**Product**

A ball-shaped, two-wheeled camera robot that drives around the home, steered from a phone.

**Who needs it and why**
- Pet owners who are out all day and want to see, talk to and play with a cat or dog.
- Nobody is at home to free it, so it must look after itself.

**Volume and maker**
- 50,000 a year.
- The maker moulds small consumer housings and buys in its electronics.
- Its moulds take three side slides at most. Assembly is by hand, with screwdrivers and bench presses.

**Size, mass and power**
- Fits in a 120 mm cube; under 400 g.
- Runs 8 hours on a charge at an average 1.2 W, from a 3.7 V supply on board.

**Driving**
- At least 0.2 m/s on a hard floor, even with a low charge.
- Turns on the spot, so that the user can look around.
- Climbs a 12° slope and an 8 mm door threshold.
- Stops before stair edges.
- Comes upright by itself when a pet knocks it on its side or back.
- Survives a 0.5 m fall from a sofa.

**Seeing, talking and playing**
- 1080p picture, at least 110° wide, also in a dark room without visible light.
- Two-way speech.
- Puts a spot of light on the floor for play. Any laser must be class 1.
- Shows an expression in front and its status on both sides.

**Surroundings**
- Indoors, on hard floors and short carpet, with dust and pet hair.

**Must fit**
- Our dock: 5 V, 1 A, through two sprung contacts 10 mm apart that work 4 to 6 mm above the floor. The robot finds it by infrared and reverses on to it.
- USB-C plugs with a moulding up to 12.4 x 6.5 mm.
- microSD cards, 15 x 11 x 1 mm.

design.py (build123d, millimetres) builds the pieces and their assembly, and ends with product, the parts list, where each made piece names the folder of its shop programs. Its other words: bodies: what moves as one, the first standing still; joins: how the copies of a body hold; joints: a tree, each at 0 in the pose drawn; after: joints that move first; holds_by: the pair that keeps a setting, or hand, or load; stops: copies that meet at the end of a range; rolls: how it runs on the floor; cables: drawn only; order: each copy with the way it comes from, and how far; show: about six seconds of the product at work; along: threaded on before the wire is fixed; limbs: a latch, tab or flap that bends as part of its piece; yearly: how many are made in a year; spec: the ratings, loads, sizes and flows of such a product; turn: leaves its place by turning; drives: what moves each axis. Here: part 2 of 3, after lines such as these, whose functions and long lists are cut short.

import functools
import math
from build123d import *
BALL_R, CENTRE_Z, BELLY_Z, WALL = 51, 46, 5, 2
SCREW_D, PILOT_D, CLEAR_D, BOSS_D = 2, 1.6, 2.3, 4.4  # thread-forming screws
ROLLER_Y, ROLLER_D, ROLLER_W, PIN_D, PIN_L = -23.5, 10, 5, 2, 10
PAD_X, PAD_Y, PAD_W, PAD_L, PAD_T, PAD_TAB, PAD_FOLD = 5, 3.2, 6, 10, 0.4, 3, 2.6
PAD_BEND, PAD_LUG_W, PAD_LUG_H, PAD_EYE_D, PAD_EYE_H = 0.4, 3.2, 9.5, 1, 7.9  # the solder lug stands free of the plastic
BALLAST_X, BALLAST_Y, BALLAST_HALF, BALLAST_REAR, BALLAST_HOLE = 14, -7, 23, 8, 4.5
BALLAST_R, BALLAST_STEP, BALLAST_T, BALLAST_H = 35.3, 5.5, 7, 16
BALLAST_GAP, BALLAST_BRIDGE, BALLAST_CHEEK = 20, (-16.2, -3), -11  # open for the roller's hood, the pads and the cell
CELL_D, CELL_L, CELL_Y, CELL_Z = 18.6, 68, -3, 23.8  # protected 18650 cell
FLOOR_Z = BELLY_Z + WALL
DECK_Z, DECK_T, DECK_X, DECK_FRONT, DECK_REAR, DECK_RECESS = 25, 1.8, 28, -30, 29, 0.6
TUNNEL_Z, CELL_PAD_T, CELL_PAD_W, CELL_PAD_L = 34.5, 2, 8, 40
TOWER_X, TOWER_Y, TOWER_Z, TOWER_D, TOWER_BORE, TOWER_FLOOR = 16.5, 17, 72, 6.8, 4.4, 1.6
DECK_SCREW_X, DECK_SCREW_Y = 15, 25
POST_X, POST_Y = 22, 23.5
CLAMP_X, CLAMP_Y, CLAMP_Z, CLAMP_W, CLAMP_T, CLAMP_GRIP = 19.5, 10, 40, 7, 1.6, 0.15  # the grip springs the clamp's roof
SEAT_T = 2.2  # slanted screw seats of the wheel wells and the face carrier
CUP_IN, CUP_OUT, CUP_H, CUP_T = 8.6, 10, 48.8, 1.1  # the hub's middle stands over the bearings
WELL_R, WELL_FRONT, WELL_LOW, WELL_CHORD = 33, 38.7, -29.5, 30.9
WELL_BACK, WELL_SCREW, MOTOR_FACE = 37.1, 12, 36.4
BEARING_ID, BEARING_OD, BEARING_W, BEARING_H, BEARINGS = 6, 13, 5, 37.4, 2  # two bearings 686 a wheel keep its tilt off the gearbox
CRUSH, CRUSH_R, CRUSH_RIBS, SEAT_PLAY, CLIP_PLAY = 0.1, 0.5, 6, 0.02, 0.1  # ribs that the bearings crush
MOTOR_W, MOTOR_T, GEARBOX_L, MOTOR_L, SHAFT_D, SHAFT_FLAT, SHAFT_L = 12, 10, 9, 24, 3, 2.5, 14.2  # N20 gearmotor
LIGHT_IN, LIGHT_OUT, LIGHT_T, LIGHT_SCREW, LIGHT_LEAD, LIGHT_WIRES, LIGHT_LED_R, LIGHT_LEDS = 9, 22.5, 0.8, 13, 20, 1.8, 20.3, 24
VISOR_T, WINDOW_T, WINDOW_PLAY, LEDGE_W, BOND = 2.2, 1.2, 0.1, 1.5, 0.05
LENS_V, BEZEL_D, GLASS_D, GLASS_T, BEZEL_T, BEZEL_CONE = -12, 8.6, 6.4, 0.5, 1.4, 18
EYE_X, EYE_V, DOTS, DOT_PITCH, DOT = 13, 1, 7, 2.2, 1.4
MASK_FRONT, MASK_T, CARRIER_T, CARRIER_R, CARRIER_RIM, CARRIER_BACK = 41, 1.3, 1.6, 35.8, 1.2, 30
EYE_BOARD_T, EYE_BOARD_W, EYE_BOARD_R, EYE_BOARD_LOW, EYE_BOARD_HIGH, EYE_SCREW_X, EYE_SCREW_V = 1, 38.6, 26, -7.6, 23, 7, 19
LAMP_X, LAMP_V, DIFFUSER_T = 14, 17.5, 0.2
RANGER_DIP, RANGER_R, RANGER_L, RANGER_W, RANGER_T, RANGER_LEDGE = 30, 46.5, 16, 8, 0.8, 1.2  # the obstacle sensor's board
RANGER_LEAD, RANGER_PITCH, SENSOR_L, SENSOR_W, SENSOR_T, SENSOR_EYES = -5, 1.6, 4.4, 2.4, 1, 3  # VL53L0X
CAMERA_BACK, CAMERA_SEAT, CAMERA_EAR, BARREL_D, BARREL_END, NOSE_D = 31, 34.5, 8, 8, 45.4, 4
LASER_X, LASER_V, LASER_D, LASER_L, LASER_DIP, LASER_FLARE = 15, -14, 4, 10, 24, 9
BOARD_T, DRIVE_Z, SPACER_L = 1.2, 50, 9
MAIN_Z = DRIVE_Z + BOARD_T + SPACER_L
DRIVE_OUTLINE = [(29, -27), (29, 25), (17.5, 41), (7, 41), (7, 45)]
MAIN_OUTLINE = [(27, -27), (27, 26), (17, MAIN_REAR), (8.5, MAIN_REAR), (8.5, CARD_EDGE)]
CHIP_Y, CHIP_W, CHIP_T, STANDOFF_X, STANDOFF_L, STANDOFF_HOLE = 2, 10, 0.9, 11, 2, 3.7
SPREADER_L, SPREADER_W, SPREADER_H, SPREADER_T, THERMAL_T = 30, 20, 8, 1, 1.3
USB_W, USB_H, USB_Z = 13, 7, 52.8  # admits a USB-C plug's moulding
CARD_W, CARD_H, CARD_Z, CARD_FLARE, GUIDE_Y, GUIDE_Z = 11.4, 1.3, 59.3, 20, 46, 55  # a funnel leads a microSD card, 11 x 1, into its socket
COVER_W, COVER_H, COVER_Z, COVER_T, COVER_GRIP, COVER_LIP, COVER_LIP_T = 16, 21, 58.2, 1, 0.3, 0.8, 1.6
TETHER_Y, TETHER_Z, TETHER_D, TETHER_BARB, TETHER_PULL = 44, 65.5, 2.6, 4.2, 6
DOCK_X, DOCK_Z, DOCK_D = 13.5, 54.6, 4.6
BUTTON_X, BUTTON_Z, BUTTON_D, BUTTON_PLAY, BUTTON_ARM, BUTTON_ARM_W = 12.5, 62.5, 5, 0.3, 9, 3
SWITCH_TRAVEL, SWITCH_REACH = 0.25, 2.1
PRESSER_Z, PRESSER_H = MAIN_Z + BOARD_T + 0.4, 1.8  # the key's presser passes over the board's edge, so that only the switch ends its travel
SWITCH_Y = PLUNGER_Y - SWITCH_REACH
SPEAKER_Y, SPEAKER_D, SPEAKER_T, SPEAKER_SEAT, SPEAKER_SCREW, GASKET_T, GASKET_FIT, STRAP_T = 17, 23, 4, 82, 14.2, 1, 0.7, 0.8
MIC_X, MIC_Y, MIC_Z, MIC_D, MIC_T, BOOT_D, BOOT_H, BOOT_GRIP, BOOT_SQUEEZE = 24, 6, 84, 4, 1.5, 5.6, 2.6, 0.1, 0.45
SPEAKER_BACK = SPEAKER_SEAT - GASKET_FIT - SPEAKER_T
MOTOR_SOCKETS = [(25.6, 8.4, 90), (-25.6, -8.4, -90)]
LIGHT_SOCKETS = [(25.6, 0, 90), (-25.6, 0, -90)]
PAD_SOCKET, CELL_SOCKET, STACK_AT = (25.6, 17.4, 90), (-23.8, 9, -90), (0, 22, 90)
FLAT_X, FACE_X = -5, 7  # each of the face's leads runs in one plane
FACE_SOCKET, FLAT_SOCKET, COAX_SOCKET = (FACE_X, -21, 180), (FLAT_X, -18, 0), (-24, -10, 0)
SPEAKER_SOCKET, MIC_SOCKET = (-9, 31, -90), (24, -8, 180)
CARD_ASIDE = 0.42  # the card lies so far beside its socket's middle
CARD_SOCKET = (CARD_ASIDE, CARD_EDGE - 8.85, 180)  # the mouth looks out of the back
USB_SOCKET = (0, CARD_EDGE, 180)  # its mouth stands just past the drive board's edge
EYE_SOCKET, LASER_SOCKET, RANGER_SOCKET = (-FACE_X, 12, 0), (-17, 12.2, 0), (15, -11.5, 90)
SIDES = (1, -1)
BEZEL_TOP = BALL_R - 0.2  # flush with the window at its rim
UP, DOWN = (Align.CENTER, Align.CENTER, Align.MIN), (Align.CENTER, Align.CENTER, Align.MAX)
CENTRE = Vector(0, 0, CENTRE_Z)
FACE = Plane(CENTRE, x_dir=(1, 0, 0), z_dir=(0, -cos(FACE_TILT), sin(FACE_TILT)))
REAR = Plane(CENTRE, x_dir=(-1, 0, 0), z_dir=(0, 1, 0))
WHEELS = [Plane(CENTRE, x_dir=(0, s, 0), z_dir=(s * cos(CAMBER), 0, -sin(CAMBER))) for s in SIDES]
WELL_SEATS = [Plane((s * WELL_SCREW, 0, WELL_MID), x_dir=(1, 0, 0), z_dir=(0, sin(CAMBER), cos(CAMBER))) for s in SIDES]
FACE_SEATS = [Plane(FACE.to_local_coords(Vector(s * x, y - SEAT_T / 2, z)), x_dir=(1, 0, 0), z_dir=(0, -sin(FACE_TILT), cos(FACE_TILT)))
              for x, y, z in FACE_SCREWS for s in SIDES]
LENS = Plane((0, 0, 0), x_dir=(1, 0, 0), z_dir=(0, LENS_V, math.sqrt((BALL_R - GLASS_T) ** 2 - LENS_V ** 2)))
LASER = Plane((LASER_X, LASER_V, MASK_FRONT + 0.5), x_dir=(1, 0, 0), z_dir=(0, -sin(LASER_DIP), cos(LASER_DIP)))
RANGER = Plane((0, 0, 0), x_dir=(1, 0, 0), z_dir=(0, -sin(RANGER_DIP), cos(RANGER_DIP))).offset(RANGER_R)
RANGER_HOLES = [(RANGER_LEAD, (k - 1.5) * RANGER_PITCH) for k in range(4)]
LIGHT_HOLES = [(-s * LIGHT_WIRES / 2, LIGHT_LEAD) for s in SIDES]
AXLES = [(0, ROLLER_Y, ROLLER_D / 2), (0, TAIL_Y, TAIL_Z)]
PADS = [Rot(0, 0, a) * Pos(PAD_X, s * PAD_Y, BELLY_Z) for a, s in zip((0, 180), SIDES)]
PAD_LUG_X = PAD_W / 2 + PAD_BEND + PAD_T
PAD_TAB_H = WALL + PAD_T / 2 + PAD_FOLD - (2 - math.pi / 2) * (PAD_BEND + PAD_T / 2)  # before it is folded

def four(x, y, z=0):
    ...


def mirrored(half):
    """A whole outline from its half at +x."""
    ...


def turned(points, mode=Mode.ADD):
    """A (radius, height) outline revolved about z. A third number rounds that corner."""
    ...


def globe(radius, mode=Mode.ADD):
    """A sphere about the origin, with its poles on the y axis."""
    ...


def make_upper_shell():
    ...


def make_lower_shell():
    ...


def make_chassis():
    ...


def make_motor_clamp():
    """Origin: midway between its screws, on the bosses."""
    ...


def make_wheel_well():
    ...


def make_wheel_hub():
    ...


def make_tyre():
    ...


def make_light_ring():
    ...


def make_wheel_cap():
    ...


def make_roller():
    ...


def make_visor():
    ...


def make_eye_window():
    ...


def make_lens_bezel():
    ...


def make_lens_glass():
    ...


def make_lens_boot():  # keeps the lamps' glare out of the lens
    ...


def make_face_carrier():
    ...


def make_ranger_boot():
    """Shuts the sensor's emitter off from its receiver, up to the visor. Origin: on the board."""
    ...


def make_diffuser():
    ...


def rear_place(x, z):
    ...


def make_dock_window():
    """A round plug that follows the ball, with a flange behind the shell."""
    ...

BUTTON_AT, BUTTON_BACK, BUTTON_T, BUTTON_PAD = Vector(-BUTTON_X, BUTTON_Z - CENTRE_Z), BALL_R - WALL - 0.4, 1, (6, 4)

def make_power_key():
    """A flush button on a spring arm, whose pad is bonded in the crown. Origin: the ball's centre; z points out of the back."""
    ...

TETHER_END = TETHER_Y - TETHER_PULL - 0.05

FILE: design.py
def make_port_cover():
    """A flap in its rebate, a plug in the USB port, and a barbed tether. Origin: the ball's centre; z points out of the back."""
    plug_w, plug_at, catch = USB_W + COVER_GRIP, (0, USB_Z - CENTRE_Z), BALL_R - WALL - BOND
    tip = catch - COVER_LIP_T
    with BuildPart() as lips:  # catch behind the shell, and have a lead-in
        with BuildSketch(Plane.XZ.offset(CENTRE_Z - USB_Z + 0.4)):
            Polygon(*mirrored([(plug_w / 2 - 1, catch - 3.6), (plug_w / 2 + COVER_LIP, catch - 1.8), (plug_w / 2 + COVER_LIP, BALL_R)]), align=None)
        extrude(amount=USB_H / 2 - 1.6, both=True)
        globe(catch, Mode.INTERSECT)
    with BuildPart() as plug:
        with BuildSketch(), Locations(plug_at):
            RectangleRounded(plug_w, USB_H + COVER_GRIP, 1.6)
        extrude(amount=BALL_R)
        add(lips.part)
        globe(BALL_R - COVER_T / 2, Mode.INTERSECT)
        globe(tip, Mode.SUBTRACT)
    with BuildPart() as post:
        turned([(0, TETHER_END - 3), (0.7, TETHER_END - 3), (TETHER_BARB / 2, TETHER_END - 0.5), (TETHER_BARB / 2, TETHER_END),
                (TETHER_D / 2, TETHER_END), (TETHER_D / 2, BALL_R), (0, BALL_R)])
    with BuildPart() as tether:
        with Locations((0, TETHER_Z - CENTRE_Z, 0)):
            add(post.part)
        globe(BALL_R - COVER_T / 2, Mode.INTERSECT)
    with BuildPart() as cover:
        with BuildSketch(), Locations((0, COVER_Z - CENTRE_Z)):
            RectangleRounded(COVER_W, COVER_H, 2)
            with Locations((0, -COVER_H / 2)):  # nail notch
                SlotOverall(5, 1.6, mode=Mode.SUBTRACT)
        extrude(amount=BALL_R + 1)
        globe(BALL_R, Mode.INTERSECT)
        globe(BALL_R - COVER_T, Mode.SUBTRACT)
        add([plug.part, tether.part])
    return cover.part


BALLAST_FOOT = [(BALLAST_HALF, BALLAST_REAR), (BALLAST_HALF, -TOWER_Y), (DECK_SCREW_X, -TOWER_Y), (DECK_SCREW_X, -DECK_SCREW_Y)]  # what stands on the floor


def ballast_plan():
    with BuildSketch() as outline:
        Circle(BALLAST_R)
        with Locations((0, BALLAST_REAR)):
            Rectangle(2 * BALLAST_HALF, BALL_R, align=(Align.CENTER, Align.MAX), mode=Mode.INTERSECT)
        for y, side in zip(BALLAST_BRIDGE, (Align.MAX, Align.MIN)):
            with Locations((0, y)):
                RectangleRounded(BALLAST_GAP, BALL_R, 1, align=(Align.CENTER, side), mode=Mode.SUBTRACT)
        for s in SIDES:  # holes for the shell's tubes and bosses
            with Locations((s * TOWER_X, -TOWER_Y)):
                Circle(TOWER_D / 2 + 0.9, mode=Mode.SUBTRACT)
            SlotCenterPoint((s * DECK_SCREW_X, -DECK_SCREW_Y + 3), (s * DECK_SCREW_X, -DECK_SCREW_Y), BOSS_D + 1, mode=Mode.SUBTRACT)
            with Locations((s * BALLAST_X, BALLAST_Y)):
                Circle(BALLAST_HOLE / 2, mode=Mode.SUBTRACT)
    return outline.sketch


def make_ballast():
    """Puts the mass centre low and ahead of the wheels, so that the robot rights itself and keeps its front roller down."""
    with BuildPart() as ballast:
        extrude(ballast_plan(), BALLAST_H, dir=(0, 0, 1))
        with BuildSketch():  # its nose overhangs the shell's curve
            Circle(BALL_R)
            Polygon(*mirrored(BALLAST_FOOT)[::-1], align=None, mode=Mode.SUBTRACT)
        extrude(amount=BALLAST_STEP, mode=Mode.SUBTRACT)
        with Locations((0, BALLAST_CHEEK, BALLAST_T)):  # only the cheeks beside the cell stand higher
            Box(2 * BALL_R, BALL_R, BALLAST_H, align=(Align.CENTER, Align.MIN, Align.MIN), mode=Mode.SUBTRACT)
            Box(BALLAST_GAP, BALL_R, BALLAST_H, align=UP, mode=Mode.SUBTRACT)
    return ballast.part


def pad_strip(folded):
    """The charging pad, with its tabs upright or folded over the floor"""
    y, low, high = (PAD_L - PAD_T) / 2, PAD_T / 2, WALL + PAD_T / 2
    radius = PAD_BEND + PAD_T / 2
    half = [(y, low), (y, high), (y - PAD_FOLD, high)] if folded else [(y, low), (y, PAD_TAB_H)]
    with BuildPart() as pad:
        with BuildSketch(Plane.YZ):
            with BuildLine():
                FilletPolyline(*[(-a, b) for a, b in reversed(half)], *half, radius=radius)
                offset(amount=PAD_T / 2, side=Side.BOTH, kind=Kind.INTERSECTION)
            make_face()
        extrude(amount=PAD_TAB / 2, both=True)
        with BuildSketch():
            RectangleRounded(PAD_W, PAD_L - 2.6, 0.5)
        extrude(amount=PAD_T)
        with BuildSketch(Plane.XZ):  # solder lug
            with BuildLine():
                FilletPolyline((0, low), (PAD_LUG_X - low, low), (PAD_LUG_X - low, PAD_LUG_H), radius=radius)
                offset(amount=PAD_T / 2, side=Side.BOTH, kind=Kind.INTERSECTION)
            make_face()
            split(bisect_by=Plane.XZ.offset(-PAD_LUG_H))
        extrude(amount=PAD_LUG_W / 2, both=True)
        with Locations((PAD_LUG_X, 0, PAD_EYE_H)):
            Cylinder(PAD_EYE_D / 2, 4 * PAD_T, rotation=(0, 90, 0), mode=Mode.SUBTRACT)
    return pad.part


def make_charging_pad():
    return pad_strip(True)


SPREADER_HOLE = 2.4


def make_heat_spreader():
    with BuildPart() as spreader:
        Box(SPREADER_L, SPREADER_W, SPREADER_H, align=UP)
        fillet(spreader.edges().filter_by(Axis.X).group_by(Axis.Z)[0], 2 * SPREADER_T)
        with BuildSketch(Plane.YZ), Locations((0, SPREADER_T + SPREADER_H)):
            RectangleRounded(SPREADER_W - 2 * SPREADER_T, 2 * SPREADER_H, SPREADER_T)
        extrude(amount=SPREADER_L, both=True, mode=Mode.SUBTRACT)
        with Locations([(s * STANDOFF_X, 0, SPREADER_T) for s in SIDES]):
            Hole(SPREADER_HOLE / 2)
    return spreader.part


STRAP_L, STRAP_W = 2 * SPEAKER_SCREW + 7, 7


def make_speaker_strap():
    with BuildPart() as strap:
        with BuildSketch():
            RectangleRounded(STRAP_L, STRAP_W, 2)
            with GridLocations(2 * SPEAKER_SCREW, 0, 2, 1):
                Circle(CLEAR_D / 2, mode=Mode.SUBTRACT)
        extrude(amount=STRAP_T)
    return strap.part


GASKET_BORE = SPEAKER_D - 6


def make_speaker_gasket():
    with BuildPart() as gasket:
        Cylinder(SPEAKER_D / 2, GASKET_T, align=UP)
        Hole(GASKET_BORE / 2)
    return gasket.part


def make_cell_pad():
    with BuildPart() as pad:
        with BuildSketch():
            RectangleRounded(CELL_PAD_W, CELL_PAD_L, 1)
        extrude(amount=CELL_PAD_T)
    return pad.part


def make_microphone_boot():
    with BuildPart() as boot:
        Cylinder(BOOT_D / 2 + BOOT_GRIP, BOOT_H, align=UP)
        Cylinder(MIC_D / 2 - BOOT_GRIP, MIC_T + 0.1, align=UP, mode=Mode.SUBTRACT)
        Hole(0.8)
    return boot.part


BOARD_HOLE, BOARD_CORNER, TOWER_HOLE = 2.2, 1.2, 8.2


def stack_board(half):
    """Outline of a level board, with holes for the towers and its four screws"""
    with BuildSketch() as outline:
        Polygon(*mirrored(half), align=None)
        fillet(outline.vertices(), BOARD_CORNER)
        with Locations(four(TOWER_X, TOWER_Y)):
            Circle(TOWER_HOLE / 2, mode=Mode.SUBTRACT)
        with Locations(four(POST_X, POST_Y)):
            Circle(BOARD_HOLE / 2, mode=Mode.SUBTRACT)
    return outline.sketch


def make_drive_board():
    with BuildPart() as board:
        extrude(stack_board(DRIVE_OUTLINE), BOARD_T, dir=(0, 0, 1))
    return board.part


def make_main_board():
    with BuildPart() as board:
        extrude(stack_board(MAIN_OUTLINE), BOARD_T, dir=(0, 0, 1))
        with Locations([(s * STANDOFF_X, CHIP_Y, BOARD_T) for s in SIDES]):
            Hole(STANDOFF_HOLE / 2)
    return board.part


def make_eye_board():
    with BuildPart() as board:
        with BuildSketch() as outline:
            Circle(EYE_BOARD_R)
            with Locations((0, EYE_BOARD_LOW)):
                Rectangle(3 * EYE_BOARD_R, EYE_BOARD_HIGH - EYE_BOARD_LOW, align=(Align.CENTER, Align.MIN), mode=Mode.INTERSECT)
            with Locations((-RANGER_SOCKET[0], RANGER_SOCKET[1])):
                Rectangle(7.6, 9)
            fillet(outline.vertices().filter_by(lambda corner: corner.Y < 0), 1)
            with Locations([(s * EYE_SCREW_X, EYE_SCREW_V) for s in SIDES]):
                Circle(BOARD_HOLE / 2, mode=Mode.SUBTRACT)
        extrude(amount=EYE_BOARD_T)
    return board.part


def make_ranger_board():
    with BuildPart() as board:
        with BuildSketch():
            RectangleRounded(RANGER_L, RANGER_W, 0.5)
        extrude(amount=RANGER_T)
    return board.part


def make_light_board():
    with BuildPart() as board:
        with BuildSketch():
            Circle(LIGHT_OUT)
            Circle(LIGHT_IN, mode=Mode.SUBTRACT)
            SlotCenterToCenter(2 * WELL_SCREW, 8.4, mode=Mode.SUBTRACT)
            with Locations([(0, s * LIGHT_SCREW) for s in SIDES]):
                Circle(BOARD_HOLE / 2, mode=Mode.SUBTRACT)
        extrude(amount=LIGHT_T)
    return board.part


# Bought parts, drawn to their catalogue sizes
def make_gearmotor():
    """N20 gearmotor with a Hall encoder on its tail. Origin: the gearbox's face."""
    with BuildPart() as motor:
        with Locations([(0, 0, -z) for z in (0, 4, GEARBOX_L - 1)]):
            Box(MOTOR_W, MOTOR_T, 1, align=DOWN)
        with Locations((4.5, 3.5, 0), (-4.5, -3.5, 0)):
            Cylinder(1, GEARBOX_L, align=DOWN)
        with Locations((0, 0, -1), (-2.6, 1.8, -5), (2.6, -1.8, -5)):
            Cylinder(2.9, 3, align=DOWN)
        Cylinder(2, 0.7, align=UP)
        with BuildSketch(Plane.XY.offset(-GEARBOX_L)):
            Circle(MOTOR_W / 2)
            Rectangle(MOTOR_W, MOTOR_T, mode=Mode.INTERSECT)
        extrude(amount=GEARBOX_L - MOTOR_L)
        with Locations((0, 0, -MOTOR_L)):
            Cylinder(2.5, 3, align=DOWN)
            with Locations((2.5, 0, -1)):
                Box(MOTOR_W + 5, MOTOR_T, 1, align=DOWN)
            with Locations((0, 0, -2.6)):
                Cylinder(4.5, 2.4, align=DOWN)
        with Locations((0, 0, 0.7)):
            Hole(SHAFT_D / 2 + 0.02, 3.7)
        with Locations([(s * 4.5, 0, 0) for s in SIDES]):
            Hole(0.8, 1)
    return motor.part


CLIP_GROOVE, CLIP_T = 2.3, 0.6


def make_gearmotor_shaft():
    with BuildPart() as shaft:
        groove = CUP_H + CLIP_PLAY - MOTOR_FACE
        turned([(0, -3), (SHAFT_D / 2, -3), (SHAFT_D / 2, groove), (CLIP_GROOVE / 2, groove), (CLIP_GROOVE / 2, groove + CLIP_T + 0.05),
                (SHAFT_D / 2, groove + CLIP_T + 0.05), (SHAFT_D / 2, SHAFT_L - 0.3), (SHAFT_D / 2 - 0.3, SHAFT_L), (0, SHAFT_L)])
        with Locations((0, SHAFT_FLAT - SHAFT_D / 2, 1)):
            Box(SHAFT_D, SHAFT_D, SHAFT_L, align=(Align.CENTER, Align.MIN, Align.MIN), mode=Mode.SUBTRACT)
    return shaft.part


def make_clip():
    with BuildPart() as clip:
        with BuildSketch():
            Circle(3)
            Circle(CLIP_GROOVE / 2, mode=Mode.SUBTRACT)
            Polygon((-0.95, 0), (0.95, 0), (0.95, 1), (1.4, 3), (-1.4, 3), (-0.95, 1), align=None, mode=Mode.SUBTRACT)
        extrude(amount=CLIP_T)
    return clip.part


def tube(bore, outside, length):
    with BuildPart() as ring:
        Cylinder(outside / 2, length, align=UP)
        Hole(bore / 2)
    return ring.part


def make_bearing_outer_ring():
    return tube(8.3, BEARING_OD, BEARING_W)


def make_bearing_inner_ring():
    return tube(BEARING_ID, 8.2, BEARING_W)


def make_spacer():
    return tube(2.2, 4, SPACER_L)


def make_standoff():
    with BuildPart() as standoff:
        turned([(1, -1.1), (STANDOFF_HOLE / 2 + 0.06, -1.1), (STANDOFF_HOLE / 2 + 0.06, 0), (2.6, 0), (2.6, STANDOFF_L), (1, STANDOFF_L)])
    return standoff.part


def make_roller_pin():
    with BuildPart() as pin:
        Cylinder(PIN_D / 2, PIN_L, align=UP)
        chamfer(pin.edges().filter_by(GeomType.CIRCLE), 0.2)
    return pin.part


def pan_screw(length, head=3.8, point=1.6):
    r = SCREW_D / 2
    with BuildPart() as screw:
        flange = [(head / 2, 0), (head / 2, 0.5), (1.9, 0.5)] if head > 4 else [(head / 2, 0)]
        turned([(0, -length), (r - point / 2, -length), (r, point - length), (r, 0), *flange, (min(head / 2, 2), 0.95), (1.3, 1.65), (0, 1.65)])
        with Locations((0, 0, 1.65)), PolarLocations(0, 2, angular_range=180):
            Box(2, 0.5, 0.9, align=DOWN, mode=Mode.SUBTRACT)
    return screw.part


def make_cell():
    with BuildPart() as cell:
        Cylinder(CELL_D / 2, CELL_L)
        fillet(cell.edges().filter_by(GeomType.CIRCLE), 0.6)
    return cell.part


def make_camera():
    """Origin: on the lens axis, level with the ball's centre."""
    with BuildPart() as camera:
        with Locations((0, 0, CAMERA_BACK)):
            Box(2 * CAMERA_EAR + 5, 14, 1, align=UP)
            Box(2 * CAMERA_EAR + 4.4, 5, CAMERA_SEAT - CAMERA_BACK, align=UP)
            Box(10, 10, 5, align=UP)
            Cylinder(BARREL_D / 2, BARREL_END - CAMERA_BACK, align=UP)
            with Locations((FLAT_X, 4.8, 0)):
                Box(11, 3.6, 1.2, align=DOWN)
            with Locations([(s * CAMERA_EAR, 0, 0) for s in SIDES]):
                Hole(CLEAR_D / 2)
        turned([(0, BARREL_END), (NOSE_D / 2, BARREL_END), (NOSE_D / 2, BARREL_END + 1.6), (NOSE_D / 2 - 0.4, BARREL_END + 2.7), (0, BARREL_END + 2.9)])
    return camera.part


def make_laser():
    with BuildPart() as laser:
        Cylinder(LASER_D / 2, LASER_L, align=DOWN)
        Hole(0.8, 0.8)
    return laser.part


def make_speaker():
    with BuildPart() as speaker:
        r = SPEAKER_D / 2
        turned([(0, 0), (6, 0), (6, 1.4), (r - 1, 2.2), (r, 2.2), (r, SPEAKER_T), (r - 2, SPEAKER_T), (4, SPEAKER_T - 1), (0, SPEAKER_T - 0.6)])
    return speaker.part


def make_microphone():
    with BuildPart() as microphone:
        Cylinder(MIC_D / 2, MIC_T, align=UP)
    return microphone.part


def make_antenna():
    with BuildPart() as antenna:
        Box(8, 22, BALL_R, align=UP)
        globe(BALL_R - WALL - BOND, Mode.INTERSECT)
        globe(BALL_R - WALL - 0.35, Mode.SUBTRACT)
    return antenna.part


def block(x, y, z):
    with BuildPart() as body:
        Box(x, y, z, align=UP)
    return body.part


def plug_nose(width, thick, depth, mode):
    """The keyed part of a plug, from the socket's mouth inward."""
    with BuildSketch(Plane.XZ) as nose:
        Rectangle(width, thick)
        with Locations((0, thick / 2)):
            Rectangle(width - 1.4, 0.6, mode=Mode.SUBTRACT)
    return extrude(nose.sketch, -depth, mode=mode)


def housing(width, height, depth, nose):
    """A JST socket about the middle of its mouth, which looks toward -y."""
    with BuildPart() as socket:
        Box(width, depth, height, align=(Align.CENTER, Align.MIN, Align.CENTER))
        plug_nose(width - 1, height - 1, nose, Mode.SUBTRACT)
    return socket.part


PLUG_OUT = 2


def plug(width, height, nose):
    with BuildPart() as body:
        Box(width, PLUG_OUT, height - 0.2, align=(Align.CENTER, Align.MAX, Align.CENTER))
        plug_nose(width - 0.98, height - 0.98, nose, Mode.ADD)
    return body.part


SH_H, SH_DEEP, SH_NOSE, PH_H, PH_DEEP, PH_NOSE = 2.9, 4.25, 3, 5.5, 7.6, 4.8  # JST SH 1.0 and PH 2.0
SH_MOUTH, PH_MOUTH, SH_TOP_MOUTH = Pos(0, -2.6, SH_H / 2), Pos(0, -4.4, PH_H / 2), Pos(0, 0.45, SH_DEEP) * Rot(-90, 0, 0)
STACK_BASE, STACK_PITCH = 2, 2


def make_stack_socket():
    with BuildPart() as socket:
        Box(4.2, 8.4, SPACER_L - STACK_BASE, align=UP)
        with Locations((0, 0, SPACER_L - STACK_BASE)), GridLocations(STACK_PITCH, STACK_PITCH, 2, 4):
            Box(0.7, 0.7, 4.5, align=DOWN, mode=Mode.SUBTRACT)
    return socket.part


def make_stack_header():
    with BuildPart() as header:
        Box(4, 8, STACK_BASE, align=UP)
        with GridLocations(STACK_PITCH, STACK_PITCH, 2, 4):
            Box(0.5, 0.5, STACK_BASE + 4, align=UP)
    return header.part


def make_flat_socket():
    with BuildPart() as socket:
        with Locations((0, -1.6, 0)):
            Box(11.2, 5.6, 2, align=UP)
        with Locations((0, -3.4, 0.7)):
            Box(8.6, 2, 0.5, align=UP, mode=Mode.SUBTRACT)
    return socket.part


def make_card_socket():
    """Hirose DM3AT under its board, with the way for a microSD card of 15 x 11 x 1."""
    with BuildPart() as socket:
        with Locations((0, -0.15, 0)):
            Box(13.85, 15.95, 1.68, align=DOWN)
        with Locations((CARD_ASIDE, -2, CARD_Z - MAIN_Z)):
            Box(11.2, 16.2, 1.1, mode=Mode.SUBTRACT)
    return socket.part


def make_usb_socket():
    """USB-C socket. Origin: on the board, under the middle of its mouth, which looks toward -y."""
    middle = USB_Z - DRIVE_Z - BOARD_T
    with BuildPart() as socket:
        for width, height, depth, mode in ((8.94, 3.2, 7.35, Mode.ADD), (8.34, 2.56, 6.2, Mode.SUBTRACT)):
            with BuildSketch(Plane.XZ), Locations((0, middle)):
                RectangleRounded(width, height, height / 2 - 0.1)
            extrude(amount=-depth, mode=mode)
        with Locations((0, 6.5, middle)):  # tongue
            Box(6.7, 5.2, 0.7, align=(Align.CENTER, Align.MAX, Align.CENTER))
    return socket.part


def make_coax_socket():
    with BuildPart() as socket:
        Box(2.6, 2.6, 0.4, align=UP)
        Cylinder(1, 2.2, align=UP)
        with Locations((0, -1.5, 1.5)):
            Box(1.6, 3, 1.4)
    return socket.part


def make_switch():
    with BuildPart() as switch:
        Box(3.5, 2.9, 1.35, align=UP)
        with Locations((0, 1.45, 0.7)):
            Box(1.8, 2 * (0.45 + SWITCH_TRAVEL), 0.9, mode=Mode.SUBTRACT)
    return switch.part

def make_switch_plunger():
    with BuildPart() as plunger:
        with Locations((0, SWITCH_REACH, 0.7)):
            Box(1.7, 1.1, 0.8, align=(Align.CENTER, Align.MAX, Align.CENTER))
    return plunger.part


# Places
face, wheels = FACE.location, [wheel.location for wheel in WHEELS]
drive_top, main_top, eye_back = Pos(0, 0, DRIVE_Z + BOARD_T), Pos(0, 0, MAIN_Z + BOARD_T), face * Pos(0, 0, EYE_BOARD_W - EYE_BOARD_T) * Rot(0, 180, 0)
upside_down = Rot(180, 0, 0)


def on(board, place):
    return board * Pos(place[0], place[1], 0) * Rot(0, 0, place[2])


six_way = [*(on(drive_top, p) * SH_MOUTH for p in MOTOR_SOCKETS), on(main_top, FACE_SOCKET) * SH_MOUTH]
two_way = [*(on(drive_top, p) * SH_MOUTH for p in LIGHT_SOCKETS), *(on(main_top, p) * SH_MOUTH for p in (SPEAKER_SOCKET, MIC_SOCKET)),
           on(eye_back, LASER_SOCKET) * SH_MOUTH]
eye_mouth, ranger_mouth = (on(eye_back, place) * SH_TOP_MOUTH for place in (EYE_SOCKET, RANGER_SOCKET))
pad_mouth = on(drive_top, PAD_SOCKET) * SH_MOUTH  # three ways, the middle one empty, so that the pads' 5 V fits no other socket
cell_mouth, ranger = on(drive_top, CELL_SOCKET) * PH_MOUTH, face * RANGER.location
bearings = [wheel * Pos(0, 0, BEARING_H + k * BEARING_W) for wheel in wheels for k in range(BEARINGS)]
clamps = [Rot(0, 0, a) * Pos(CLAMP_X, 0, CLAMP_Z) for a in (0, 180)]
motors = [wheel * Pos(0, 0, MOTOR_FACE) for wheel in wheels]
antenna_place = Pos(CENTRE) * Rot(0, -34, 0)
switch_place = main_top * Pos(BUTTON_X, SWITCH_Y, 0)

if __name__ == "__main__":
    tyre, hub, ring, cap, well = make_tyre(), make_wheel_hub(), make_light_ring(), make_wheel_cap(), make_wheel_well()
    screw5, screw6, screw8, screw16 = (pan_screw(length) for length in (5, 6, 8, 16))
    assembly = Compound(children=[
        Location() * make_lower_shell(),  # Lower shell-1
        Location() * make_upper_shell(),  # Upper shell-1
        face * make_visor(),  # Visor-1
        face * make_eye_window(),  # Eye window-1
        face * LENS.location * make_lens_bezel(),  # Lens bezel-1
        face * LENS.location * Pos(0, 0, BEZEL_TOP) * make_lens_glass(),  # Lens glass-1
        face * make_lens_boot(),  # Lens boot-1
        face * make_face_carrier(),  # Face carrier-1
        *[face * Pos(s * EYE_X, EYE_V, MASK_FRONT - MASK_T - DIFFUSER_T) * make_diffuser() for s in SIDES],  # Diffuser
        face * Pos(0, 0, EYE_BOARD_W - EYE_BOARD_T) * make_eye_board(),  # Eye board-1
        face * Pos(0, LENS_V, 0) * make_camera(),  # Camera-1
        face * LASER.location * make_laser(),  # Laser-1
        ranger * make_ranger_board(),  # Ranger board-1
        ranger * Pos(0, 0, RANGER_T) * block(SENSOR_L, SENSOR_W, SENSOR_T),  # Range sensor-1
        ranger * Pos(0, 0, RANGER_T) * make_ranger_boot(),  # Ranger boot-1
        Location() * make_chassis(),  # Chassis-1
        Pos(0, CELL_Y, CELL_Z) * Rot(90, 0, 0) * make_cell(),  # Cell-1
        Pos(0, 0, TUNNEL_Z - CELL_PAD_T) * make_cell_pad(),  # Cell pad-1
        Pos(0, 0, FLOOR_Z) * make_ballast(),  # Ballast-1
        *[place * make_charging_pad() for place in PADS],  # Charging pad
        *[Pos(axle) * Rot(0, 90, 0) * make_roller() for axle in AXLES],  # Roller
        *[Pos(axle) * Rot(0, 90, 0) * Pos(0, 0, -PIN_L / 2) * make_roller_pin() for axle in AXLES],  # Roller pin
        *[place * make_gearmotor() for place in motors],  # Gearmotor
        *[place * make_gearmotor_shaft() for place in motors],  # Gearmotor shaft
        *[place * make_motor_clamp() for place in clamps],  # Motor clamp
        *[wheel * well for wheel in wheels],  # Wheel well
        *[place * make_bearing_outer_ring() for place in bearings],  # Bearing outer ring
        *[place * make_bearing_inner_ring() for place in bearings],  # Bearing inner ring
        *[wheel * Pos(0, 0, WELL_FRONT) * make_light_board() for wheel in wheels],  # Light board
        *[wheel * hub for wheel in wheels],  # Wheel hub
        *[wheel * tyre for wheel in wheels],  # Tyre
        *[wheel * Pos(0, 0, CUP_H + CLIP_PLAY + 0.03) * make_clip() for wheel in wheels],  # Clip
        *[wheel * ring for wheel in wheels],  # Light ring
        *[wheel * cap for wheel in wheels],  # Wheel cap
        Pos(0, 0, DRIVE_Z) * make_drive_board(),  # Drive board-1
        Pos(0, 0, MAIN_Z) * make_main_board(),  # Main board-1
        *[drive_top * Pos(place) * make_spacer() for place in four(POST_X, POST_Y)],  # Spacer
        on(drive_top, STACK_AT) * make_stack_socket(),  # Stack socket-1
        on(Pos(0, 0, MAIN_Z), STACK_AT) * upside_down * make_stack_header(),  # Stack header-1
        main_top * Pos(0, CHIP_Y, 0) * block(CHIP_W, CHIP_W, CHIP_T),  # Video processor-1
        main_top * Pos(0, CHIP_Y, CHIP_T) * block(CHIP_W, CHIP_W, THERMAL_T),  # Thermal pad-1
        *[main_top * Pos(s * STANDOFF_X, CHIP_Y, 0) * make_standoff() for s in SIDES],  # Standoff
        main_top * Pos(0, CHIP_Y, STANDOFF_L) * make_heat_spreader(),  # Heat spreader-1
        *[mouth * housing(8, SH_H, SH_DEEP, SH_NOSE) for mouth in six_way],  # Six-way socket
        eye_mouth * housing(8, SH_H, SH_DEEP, SH_NOSE),  # Eye socket-1
        *[mouth * plug(8, SH_H, SH_NOSE) for mouth in (*six_way, eye_mouth)],  # Six-way plug
        ranger_mouth * housing(6, SH_H, SH_DEEP, SH_NOSE),  # Ranger socket-1
        ranger_mouth * plug(6, SH_H, SH_NOSE),  # Ranger plug-1
        *[mouth * housing(4, SH_H, SH_DEEP, SH_NOSE) for mouth in two_way],  # Two-way socket
        *[mouth * plug(4, SH_H, SH_NOSE) for mouth in two_way],  # Two-way plug
        pad_mouth * housing(5, SH_H, SH_DEEP, SH_NOSE),  # Pad socket-1
        pad_mouth * plug(5, SH_H, SH_NOSE),  # Pad plug-1
        cell_mouth * housing(9.9, PH_H, PH_DEEP, PH_NOSE),  # Cell socket-1
        cell_mouth * plug(9.9, PH_H, PH_NOSE),  # Cell plug-1
        on(main_top, FLAT_SOCKET) * make_flat_socket(),  # Flat cable socket-1
        on(Pos(0, 0, MAIN_Z), CARD_SOCKET) * make_card_socket(),  # Card socket-1
        on(drive_top, USB_SOCKET) * make_usb_socket(),  # USB socket-1
        on(main_top, COAX_SOCKET) * make_coax_socket(),  # Antenna socket-1
        switch_place * make_switch(),  # Switch-1
        switch_place * make_switch_plunger(),  # Switch plunger-1
        REAR.location * make_power_key(),  # Power key-1
        *[rear_place(s * DOCK_X, DOCK_Z) * make_dock_window() for s in SIDES],  # Dock window
        REAR.location * make_port_cover(),  # Port cover-1
        Pos(0, SPEAKER_Y, SPEAKER_BACK) * make_speaker(),  # Speaker-1
        Pos(0, SPEAKER_Y, SPEAKER_BACK + SPEAKER_T) * make_speaker_gasket(),  # Speaker gasket-1
        Pos(0, SPEAKER_Y, SPEAKER_BACK - STRAP_T) * Rot(0, 0, 90) * make_speaker_strap(),  # Speaker strap-1
        Pos(MIC_X, MIC_Y, MIC_Z - BOOT_H) * make_microphone_boot(),  # Microphone boot-1
        Pos(MIC_X, MIC_Y, MIC_Z - BOOT_H + 0.1) * make_microphone(),  # Microphone-1
        antenna_place * make_antenna(),  # Antenna-1
        *[Pos(s * BALLAST_X, BALLAST_Y, FLOOR_Z + BALLAST_T) * pan_screw(6, 6.5) for s in SIDES],  # Ballast screw
        *[Pos(place) * screw6 for place in four(DECK_SCREW_X, DECK_SCREW_Y, DECK_Z + DECK_T)],  # Chassis screw
        *[place * Pos(0, s * CLAMP_Y, CLAMP_T) * screw6 for place in clamps for s in SIDES],  # Clamp screw
        *[wheel * seat.offset(SEAT_T / 2).location * screw8 for wheel in wheels for seat in WELL_SEATS],  # Well screw
        *[wheel * Pos(0, s * LIGHT_SCREW, WELL_FRONT + LIGHT_T) * screw5 for wheel in wheels for s in SIDES],  # Light screw
        *[main_top * Pos(place) * screw16 for place in four(POST_X, POST_Y)],  # Board screw
        *[main_top * Pos(s * STANDOFF_X, CHIP_Y, STANDOFF_L + SPREADER_T) * pan_screw(4, 4, 0.25) for s in SIDES],  # Spreader screw
        *[eye_back * Pos(s * EYE_SCREW_X, EYE_SCREW_V, 0) * screw5 for s in SIDES],  # Eye screw
        *[face * Pos(s * CAMERA_EAR, LENS_V, CAMERA_BACK) * upside_down * screw8 for s in SIDES],  # Camera screw
        *[face * seat.offset(SEAT_T / 2).location * screw8 for seat in FACE_SEATS],  # Face screw
        *[Pos(0, SPEAKER_Y + s * SPEAKER_SCREW, SPEAKER_BACK - STRAP_T) * upside_down * screw5 for s in SIDES],  # Speaker screw
        *[Pos(place) * upside_down * screw8 for place in four(TOWER_X, TOWER_Y, TOWER_Z - TOWER_FLOOR)],  # Shell screw
    ])


def way(place, point, heading):
    """A point of a cable and its direction, given in the coordinates of a placed piece."""
    start = (place * Pos(point)).position
    return ["body", list(start), list((place * Pos(Vector(point) + Vector(heading))).position - start)]


def into(mouth, aside=0):
    return way(mouth, (aside, -PLUG_OUT, 0), (0, 1, 0))


def lead(d, colour, *points):
    return {"d": d, "finish": f"{colour} rubber", "through": list(points)}


def out_of(mouth, aside=0):
    return way(mouth, (aside, -PLUG_OUT, 0), (0, -1, 0))


def harness(colours, d, mouth, *points, starts=None):
    """Wires that run side by side and spread to the 1 mm pitch of their plug. The first goes to pin 1."""
    wires = []
    for k, colour in enumerate(colours):
        aside = k - (len(colours) - 1) / 2
        shift = mouth.x_axis.direction * aside * (d + 0.05)
        run = [[body, list(Vector(at) + shift), heading] for body, at, heading in points]
        wires.append(lead(d, colour, *([starts[k]] if starts else []), *run, into(mouth, aside)))
    return wires


def copies(name, count):
    return [f"{name}-{k + 1}" for k in range(count)]


def made(name, material, finish):
    return {name: {"folder": name.lower().replace(" ", "_"), "material": material, "finish": finish}}


def bought(name, what, finish, grams, **more):
    return {name: {"bought": what, "finish": finish, "grams": grams, **more}}


def put(names, heading, travel):
    return {"put": names, "from": list(heading), "travel": travel}


world, ABOVE, BELOW, AHEAD, BEHIND = Location(), (0, 0, 1), (0, 0, -1), (0, -1, 0), (0, 1, 0)
OUT_OF_FACE, INTO_FACE = FACE.z_dir, -FACE.z_dir
halves = [Rot(0, 0, a) for a in (0, 180)]
TWO_WIRES, FOUR_WIRES, SIX_WIRES = ("red", "black"), ("red", "green", "yellow", "black"), ("red", "white", "blue", "green", "yellow", "black")
GEARMOTOR = "N20 gear motor 3.7 V 210:1, 3.75 ohm, with Hall encoder, 3 mm D shaft with clip groove"
SWITCH = "side-push tact switch EVQP7C 12 V 50 mA"
KEY_ROOT_Y = math.sqrt((BUTTON_BACK - BUTTON_T / 2) ** 2 - BUTTON_X ** 2 - (BUTTON_AT.Y + BUTTON_ARM) ** 2)
KEY_SWING = round(math.degrees(SWITCH_TRAVEL / (BUTTON_Z + BUTTON_ARM - PRESSER_Z)), 2)
socket_boards = {"Six-way socket": ["Drive board-1"] * 2 + ["Main board-1"], "Two-way socket": ["Drive board-1"] * 2 + ["Main board-1"] * 2 + ["Eye board-1"]}
plugs = [(f"Six-way plug-{k + 1}", socket, mouth) for k, (socket, mouth) in enumerate(zip([*copies("Six-way socket", 3), "Eye socket-1"], [*six_way, eye_mouth]))]
plugs += [(f"Two-way plug-{k + 1}", f"Two-way socket-{k + 1}", mouth) for k, mouth in enumerate(two_way)]
plugs += [("Ranger plug-1", "Ranger socket-1", ranger_mouth), ("Pad plug-1", "Pad socket-1", pad_mouth), ("Cell plug-1", "Cell socket-1", cell_mouth)]


def plug_in(*names):
    return [put([name], way(mouth, (0, 0, 0), (0, -1, 0))[2], 5 if "Cell" in name else 3.2) for name, _, mouth in plugs if name in names]


def pair(name, n):
    """The two copies that belong to wheel n."""
    return [f"{name}-{2 * n - 1}", f"{name}-{2 * n}"]


def well_steps(k):
    out, n = WHEELS[k].z_dir, k + 1
    presses = [put(list(rings), out, 14) for rings in zip(pair("Bearing outer ring", n), pair("Bearing inner ring", n))]
    return [{"group": f"well {n}", "steps": [{"put": [f"Wheel well-{n}"]}, *presses, put([f"Light board-{n}"], out, 12), put(pair("Light screw", n), out, 15)]},
            put([f"@well {n}"], out, 25), put(pair("Well screw", n), (SIDES[k], 0, 0), 20)]


def roller_steps(n):
    return [{"group": f"roller {n}", "steps": [{"put": [f"Roller-{n}"]}, put([f"Roller pin-{n}"], (1, 0, 0), 12)]}, put([f"@roller {n}"], BELOW, 20)]


def wheel_steps(k):
    out, n = WHEELS[k].z_dir, k + 1
    return [{"group": f"wheel {n}", "steps": [{"put": [f"Wheel hub-{n}"]}, put([f"Tyre-{n}"], out, 12)]}, put([f"@wheel {n}"], out, 16),
            put([f"Clip-{n}"], -WHEELS[k].y_dir, 6), put([f"Light ring-{n}"], out, 8), put([f"Wheel cap-{n}"], out, 12)]


product = {
    "name": "Two-wheeled spherical pet camera robot",
    "yearly": 50000,
    "pieces": {
        **made("Lower shell", "ABS", "#f2f2f0 plastic"),
        **made("Upper shell", "ABS", "#f2f2f0 plastic"),
        **made("Visor", "PC", "#08090c plastic"),
        **made("Eye window", "PC", "#303236 clear"),
        **made("Lens bezel", "PC", "#4a4c4e plastic"),
        **made("Lens boot", "silicone", "black rubber"),
        **made("Ranger boot", "silicone", "black rubber"),
        **made("Face carrier", "ABS", "#17181a plastic"),
        **made("Diffuser", "PET", "white plastic"),
        **made("Chassis", "PC-ABS", "#2a2b2e plastic"),
        **made("Motor clamp", "PC-ABS", "#2a2b2e plastic"),
        **made("Cell pad", "foam", "black foam"),
        **made("Ballast", "sintered steel", "blackened steel"),
        **made("Charging pad", "brass C260", "gold"),
        **made("Roller", "acetal (POM)", "#9a9a9e plastic"),
        **made("Wheel well", "ABS", "#2a2b2e plastic"),
        **made("Wheel hub", "PC-ABS", "#f2f2f0 plastic"),
        **made("Tyre", "TPE", "#b4b3b2 rubber"),
        **made("Light ring", "PC", "#cfeaff plastic"),
        **made("Wheel cap", "ABS", "#f2f2f0 plastic"),
        **made("Heat spreader", "aluminium 5052-H32", "aluminium"),
        **made("Power key", "ABS", "#f2f2f0 plastic"),
        **made("Dock window", "PC", "#08090c plastic"),
        **made("Port cover", "silicone", "#e6e6e4 rubber"),
        **made("Speaker gasket", "foam", "black foam"),
        **made("Speaker strap", "galvanised steel DX51D", "zinc steel"),
        **made("Microphone boot", "silicone", "black rubber"),
        **made("Drive board", "FR4", "green"),
        **made("Main board", "FR4", "green"),
        **made("Eye board", "FR4", "black"),
        **made("Ranger board", "FR4", "black"),
        **made("Light board", "FR4", "white"),
        **bought("Gearmotor", GEARMOTOR, "steel", 17.4),  # the groove in its shaft is cut to order by the motor's maker
        **bought("Gearmotor shaft", GEARMOTOR, "steel", 0.6),
        "Bearing outer ring": {"bought": "BEARING 686"},
        "Bearing inner ring": {"bought": "BEARING 686"},
        "Clip": {"bought": "DIN6799 2.3"},
        "Roller pin": {"bought": "ISO2338 2x10", "finish": "stainless steel"},
        **bought("Cell", "18650 lithium-ion pack 3.7 V 3400 mAh with protection board and thermistor", "#2f6fc0 plastic", 49),
        **bought("Camera", "camera module 1080p, 121 degree lens, switched infrared filter, 3.3 V 0.3 W", "black plastic", 4),
        **bought("Lens glass", "coated cover glass 6.4 x 0.5", "#141626 clear", 0.03, material="glass"),
        **bought("Laser", "laser module 650 nm 0.39 mW class 1, 3 V 20 mA, 4 x 10", "brass", 0.7),
        **bought("Range sensor", "time-of-flight sensor VL53L0X, 940 nm class 1, 3.3 V 20 mA", "black plastic", 0.03),
        **bought("Speaker", "speaker 23 mm 8 ohm 1 W", "steel", 3.5),
        **bought("Microphone", "electret microphone 4 x 1.5", "aluminium", 0.1),
        **bought("Antenna", "self-adhesive flexible antenna 2.4 and 5 GHz", "black plastic", 0.3),
        **bought("Video processor", "video processor T31, QFN-88, 0.6 W", "black plastic", 0.25),
        **bought("Thermal pad", "self-adhesive acrylic thermal pad 10 x 10 x 1.3, 3 W/mK", "#8fa3b8 rubber", 0.25, material="rubber"),
        **bought("Switch", SWITCH, "steel", 0.04),
        **bought("Switch plunger", SWITCH, "black plastic", 0.01),
        **bought("Spacer", "nylon spacer 4 x 2.2 x 9", "white plastic", 0.1, material="PA6"),
        **bought("Standoff", "knurled broaching standoff M2 x 2 for circuit boards", "steel", 0.35,
                 threads=[{"male": False, "d": 2, "pitch": 0.4, "from": [0, 0, STANDOFF_L], "to": [0, 0, -1.1]}]),
        **bought("Stack socket", "board-to-board socket 2 x 4, 2.0 mm, 2 A", "black plastic", 0.4),
        **bought("Stack header", "board-to-board header 2 x 4, 2.0 mm, 2 A", "black plastic", 0.2),
        **bought("Six-way socket", "JST SM06B-SRSS socket 1 A", "#efe8d4 plastic", 0.1),
        **bought("Eye socket", "JST BM06B-SRSS socket 1 A", "#efe8d4 plastic", 0.1),
        **bought("Six-way plug", "JST SHR-06V plug 1 A", "white plastic", 0.1),
        **bought("Ranger socket", "JST BM04B-SRSS socket 1 A", "#efe8d4 plastic", 0.08),
        **bought("Ranger plug", "JST SHR-04V plug 1 A", "white plastic", 0.08),
        **bought("Two-way socket", "JST SM02B-SRSS socket 1 A", "#efe8d4 plastic", 0.05),
        **bought("Two-way plug", "JST SHR-02V plug 1 A", "white plastic", 0.05),
        **bought("Pad socket", "JST SM03B-SRSS socket 1 A", "#efe8d4 plastic", 0.06),
        **bought("Pad plug", "JST SHR-03V plug 1 A", "white plastic", 0.06),
        **bought("Cell socket", "JST S3B-PH socket 2 A", "#efe8d4 plastic", 0.4),
        **bought("Cell plug", "JST PHR-3 plug 2 A", "white plastic", 0.2),
        **bought("Flat cable socket", "flat cable socket FH12-16S, 0.5 mm", "#efe8d4 plastic", 0.2),
        **bought("Card socket", "push-push microSD socket DM3AT-SF-PEJM5", "steel", 0.45),
        **bought("USB socket", "USB-C socket, 16 pins, 5 V 3 A", "steel", 0.6),
        **bought("Antenna socket", "U.FL socket with its plug", "gold", 0.05),  # the lead's plug is snapped on when the crown is fitted
        **bought("Ballast screw", "washer-head screw for plastics 2 x 6", "zinc steel", 0.3,
                 threads=[{"male": True, "d": SCREW_D, "pitch": -0.9, "from": [0, 0, 0], "to": [0, 0, -6]}]),
        "Spreader screw": {"bought": "ISO7045 M2x4"},  # bought with a locking patch
        **{f"{name} screw": {"bought": f"TAPPING 2x{length}"} for name, length in (
            ("Chassis", 6), ("Clamp", 6), ("Well", 8), ("Light", 5), ("Board", 16), ("Eye", 5), ("Camera", 8), ("Face", 8), ("Speaker", 5), ("Shell", 8))},
    },
    "bodies": {
        "body": ["Lower shell-1"],
        **{name: [*pair("Bearing inner ring", n), *(f"{piece}-{n}" for piece in ("Gearmotor shaft", "Wheel hub", "Tyre", "Clip", "Light ring", "Wheel cap"))]
           for n, name in ((1, "left wheel"), (2, "right wheel"))},
        "roller": ["Roller-1"],
        "tail roller": ["Roller-2"],
        "cover": ["Port cover-1"],
    },
    # Diffusers, cell pad, thermal pad and antenna are self-adhesive, not glued with a liquid
    # The charging pads' tabs are folded over the floor, not upset
    "joins": [
        ["Visor-1", "Face carrier-1", "snap"], ["Eye window-1", "Visor-1", "glue"], ["Lens bezel-1", "Eye window-1", "glue"],
        ["Lens glass-1", "Lens bezel-1", "glue"], ["Laser-1", "Face carrier-1", "glue"], ["Cell pad-1", "Chassis-1", "glue"],
        ["Thermal pad-1", "Video processor-1", "glue"], ["Antenna-1", "Upper shell-1", "glue"], ["Power key-1", "Upper shell-1", "glue"],
        ["Ranger board-1", "Face carrier-1", "glue"], ["Range sensor-1", "Ranger board-1", "solder"], ["Ranger boot-1", "Range sensor-1", "press"],
        ["Microphone boot-1", "Upper shell-1", "press"], ["Microphone-1", "Microphone boot-1", "press"], ["Lens boot-1", "Camera-1", "press"],
        *[join for n in (1, 2) for join in (
            [f"Diffuser-{n}", "Face carrier-1", "glue"], [f"Dock window-{n}", "Upper shell-1", "glue"], [f"Charging pad-{n}", "Lower shell-1", "stake"],
            *([ring, f"Wheel well-{n}", "press"] for ring in pair("Bearing outer ring", n)),
            *([f"Wheel hub-{n}", ring, "press"] for ring in pair("Bearing inner ring", n)),
            [f"Roller pin-{n}", "Lower shell-1", "snap"],
            [f"Clip-{n}", f"Gearmotor shaft-{n}", "snap"], [f"Wheel cap-{n}", f"Wheel hub-{n}", "snap"], [f"Standoff-{n}", "Main board-1", "press"],
            [f"Tyre-{n}", f"Wheel hub-{n}", "press"], [f"Motor clamp-{n}", f"Gearmotor-{n}", "clamp"])],
        *[[f"{name}-{k + 1}", board, "solder"] for name, boards in socket_boards.items() for k, board in enumerate(boards)],
        *[[f"{name}-1", "Main board-1", "solder"] for name in ("Video processor", "Stack header", "Flat cable socket", "Card socket", "Antenna socket", "Switch")],
        *[[f"{name}-1", "Drive board-1", "solder"] for name in ("Pad socket", "Cell socket", "Stack socket", "USB socket")],
        ["Eye socket-1", "Eye board-1", "solder"], ["Ranger socket-1", "Eye board-1", "solder"],
        *[[name, socket, "press"] for name, socket, _ in plugs],  # friction locks, pulled apart by hand
    ],
    "joints": [
        *[{"name": name, "type": "hinge", "on": "body", "moves": name, "at": list(wheel.offset(BEARING_H + BEARING_W).origin), "axis": list(wheel.z_dir)}
          for name, wheel in zip(("left wheel", "right wheel"), WHEELS)],
        *[{"name": name, "type": "hinge", "on": "body", "moves": name, "at": list(axle), "axis": [1, 0, 0]} for name, axle in zip(("roller", "tail roller"), AXLES)],
        # The soft cover is peeled out at its nail notch, drawn out to its tether's barb and turned aside; its lips fold past the shell
        {"name": "cover", "type": "turn-slide", "on": "body", "moves": "cover", "at": [0, TETHER_Y, TETHER_Z], "axis": list(BEHIND),
         "range": {"slide": [0, TETHER_PULL], "turn": [-180, 180]}, "after": {"cover.slide": TETHER_PULL}, "holds_by": ["Port cover-1", "Upper shell-1"]},
    ],
    # The key only pushes the plunger and isn't joined to it
    "limbs": [{"name": "key", "of": "Power key-1", "box": [list(BUTTON_AT + Vector(-4, -4, 30)), list(BUTTON_AT + Vector(4, BUTTON_ARM, BALL_R))],
               "at": [BUTTON_X, KEY_ROOT_Y, BUTTON_Z + BUTTON_ARM], "axis": [-1, 0, 0], "range": [0, KEY_SWING], "with": ["Switch plunger-1"]}],
    "stops": [{"joint": "key", "at": KEY_SWING, "between": ["Switch plunger-1", "Switch-1"]},
              *[{"joint": "cover.slide", "at": at, "between": ["Port cover-1", "Upper shell-1"]} for at in (0, TETHER_PULL)]],
    # The motor gives 1.6 mN m an ampere over its idle 0.1 A, and its gearbox passes 60%: 40 mN m at 0.3 A, 80 at the driver's limit of 0.5 A,
    # The controller keeps starts under 0.6 m/s2; the front roller lifts at 1.1.
    "drives": [{"joint": name, "by": [f"Gearmotor-{n}", f"Gearmotor shaft-{n}"], "rated": 0.04, "peak": 0.075, "speed": 545, "brake": False}
               for n, name in ((1, "left wheel"), (2, "right wheel"))],
    "rolls": {"along": list(AHEAD), "wheels": [["left wheel", "Tyre-1"], ["right wheel", "Tyre-2"], ["roller", "Roller-1"]]},
    # Rails. 5 V 1 A from the belly pads or the USB-C socket, through diodes, to the charger (0.3 A) and to VBAT.
    #   VRUN 3.0 to 4.2 V 1.6 A from the cell, through a 2 A fuse and a latching MOSFET, which the key turns on and the controller holds:
    #   H-bridges and VBAT. Switched off, the cell feeds only its charger's 2 uA.
    #   VBAT 3.0 to 4.5 V from the 5 V or, without it, from VRUN: wheel lights, and over the stack header the amplifier, eyes and lamps.
    #   3.3 V 0.1 A on the drive board: controller, inertial sensor, encoders, dock receivers.
    #   3.3 V 0.5 A, 1.8 V 0.1 A and 0.8 V 0.4 A on the main board: processor, flash, radio, card, camera.
    #   3.3 V 0.05 A on the eye board: obstacle sensor, laser.
    # Motors and encoders: a DRV8847 dual bridge, limited to 0.5 A each, and the controller's timers, by a six-wire lead each. No brakes: the bridge shorts the motor.
    # Wheel lights: a MOSFET on the drive board, two wires each. Cell and thermistor: three wires. Pads: one wire each, to the outer pins of a three-way plug.
    # Camera: 16-way flat cable to the main board. Eyes and lamps: six wires; the obstacle sensor and the laser plug into the eye board.
    # Speaker (class D amplifier), microphone and antenna: leads from the upper shell to the main board.
    # Stop: the power key puts the H-bridges to sleep through a diode; so does the controller, after 300 ms without commands or until a tumble has ended.
    "cables": [
        *[wire for motor, half, mouth in zip(motors, halves, six_way) for wire in harness(
            SIX_WIRES, 0.55, mouth, way(motor, (9, 4, -MOTOR_L - 1), ABOVE), way(half, (20, 9.6, 44.2), (1, 0, 0)), way(half, (31, 9, 42.6), (1, 0, 0)),
            way(half, (35.8, 8.4, 47.6), ABOVE))],
        *[wire for wheel, mouth in zip(wheels, two_way) for wire in harness(
            TWO_WIRES, 0.7, mouth, starts=[way(wheel, (*hole, WELL_FRONT), BELOW) for hole in LIGHT_HOLES])],
        *[lead(0.7, colour, way(pad, (PAD_LUG_X, 0, PAD_EYE_H), heading), way(world, bend, (1, 0.5, 0)),
               way(world, (22.4, 11.6 - s / 2, 17), (1, 1.2, 1.2)), way(world, (26, 18.2 - s / 2, DECK_Z + 1), (0.15, 0, 1)),
               way(world, (34, 17.4 - s / 2, 49), ABOVE), into(pad_mouth, -s))
          for s, colour, pad, heading, bend in zip(SIDES, TWO_WIRES, PADS, ((0.3, 0, 1), (-1, 0, 0)), ((13, 5.4, 16.4), (4, 9, 12)))],
        lead(2, "red", way(world, (-3, CELL_Y + CELL_L / 2, 29), BEHIND), way(world, (-10, 38.6, 32), (-1, 0, 0.3)), way(world, (-24, 29.5, 37), (-0.4, -1, 0.2)),
             way(world, (-31, 12.5, 41.4), (-1, -0.7, 0.1)), way(world, (-37.2, 9.3, 47.6), ABOVE), into(cell_mouth)),
        # The face's two leads are looped, so that it can be held 25 mm out to plug them. The two sockets of the six wires have pin 1 on the same side.
        *harness(SIX_WIRES, 0.7, six_way[2], way(world, (FACE_X, -23.4, 70), ABOVE), way(world, (FACE_X, -22.6, 77), (0, 0.1, 1)), way(world, (FACE_X, -17, 82.5), BEHIND),
                 way(world, (FACE_X, -11.6, 77), BELOW), way(world, (FACE_X, -11.6, 67), BELOW), starts=[out_of(eye_mouth, k - 2.5) for k in range(6)]),
        lead(0.3, "#e8e0c8", way(face, (FLAT_X, LENS_V + 6.6, CAMERA_BACK - 0.6), BEHIND), way(world, (FLAT_X, -28.2, 61), ABOVE), way(world, (FLAT_X, -27.6, 77), (0, 0.1, 1)),
             way(world, (FLAT_X, -24.2, 81.5), BEHIND), way(world, (FLAT_X, -21.6, 77), (0, -0.2, -1)), way(world, (FLAT_X, -25.4, 66), (0, -0.1, -1)),
             way(on(main_top, FLAT_SOCKET), (0, -4.4, 0.95), BEHIND)),
        *harness(FOUR_WIRES, 0.55, ranger_mouth, way(face, (-9, -21.5, 33), (-0.4, 0.3, -1)), way(face, (-11.6, -16, 27.6), (-1, 1, -0.2)),
                 starts=[way(ranger, (*hole, 0), BELOW) for hole in RANGER_HOLES]),
        *harness(TWO_WIRES, 0.55, two_way[4], way(face * LASER.location, (0, 0, -LASER_L), BELOW), way(face, (15.5, -4.5, 30.4), (0, 1, 0.4))),
        # The upper shell's leads are looped, so that it can be tilted aside to reach their plugs.
        *harness(TWO_WIRES, 0.7, two_way[2], way(world, (-8, SPEAKER_Y + 2, SPEAKER_BACK + 1.7), BELOW), way(world, (-2, 23, 70), (1, 0.3, -0.2)),
                 way(world, (5, 27, 69.5), (0.3, 1, 0)), way(world, (-4, 32, 70), (-1, 0, 0)), way(world, (-17.2, 31.4, 66), (-0.3, -0.1, -1))),
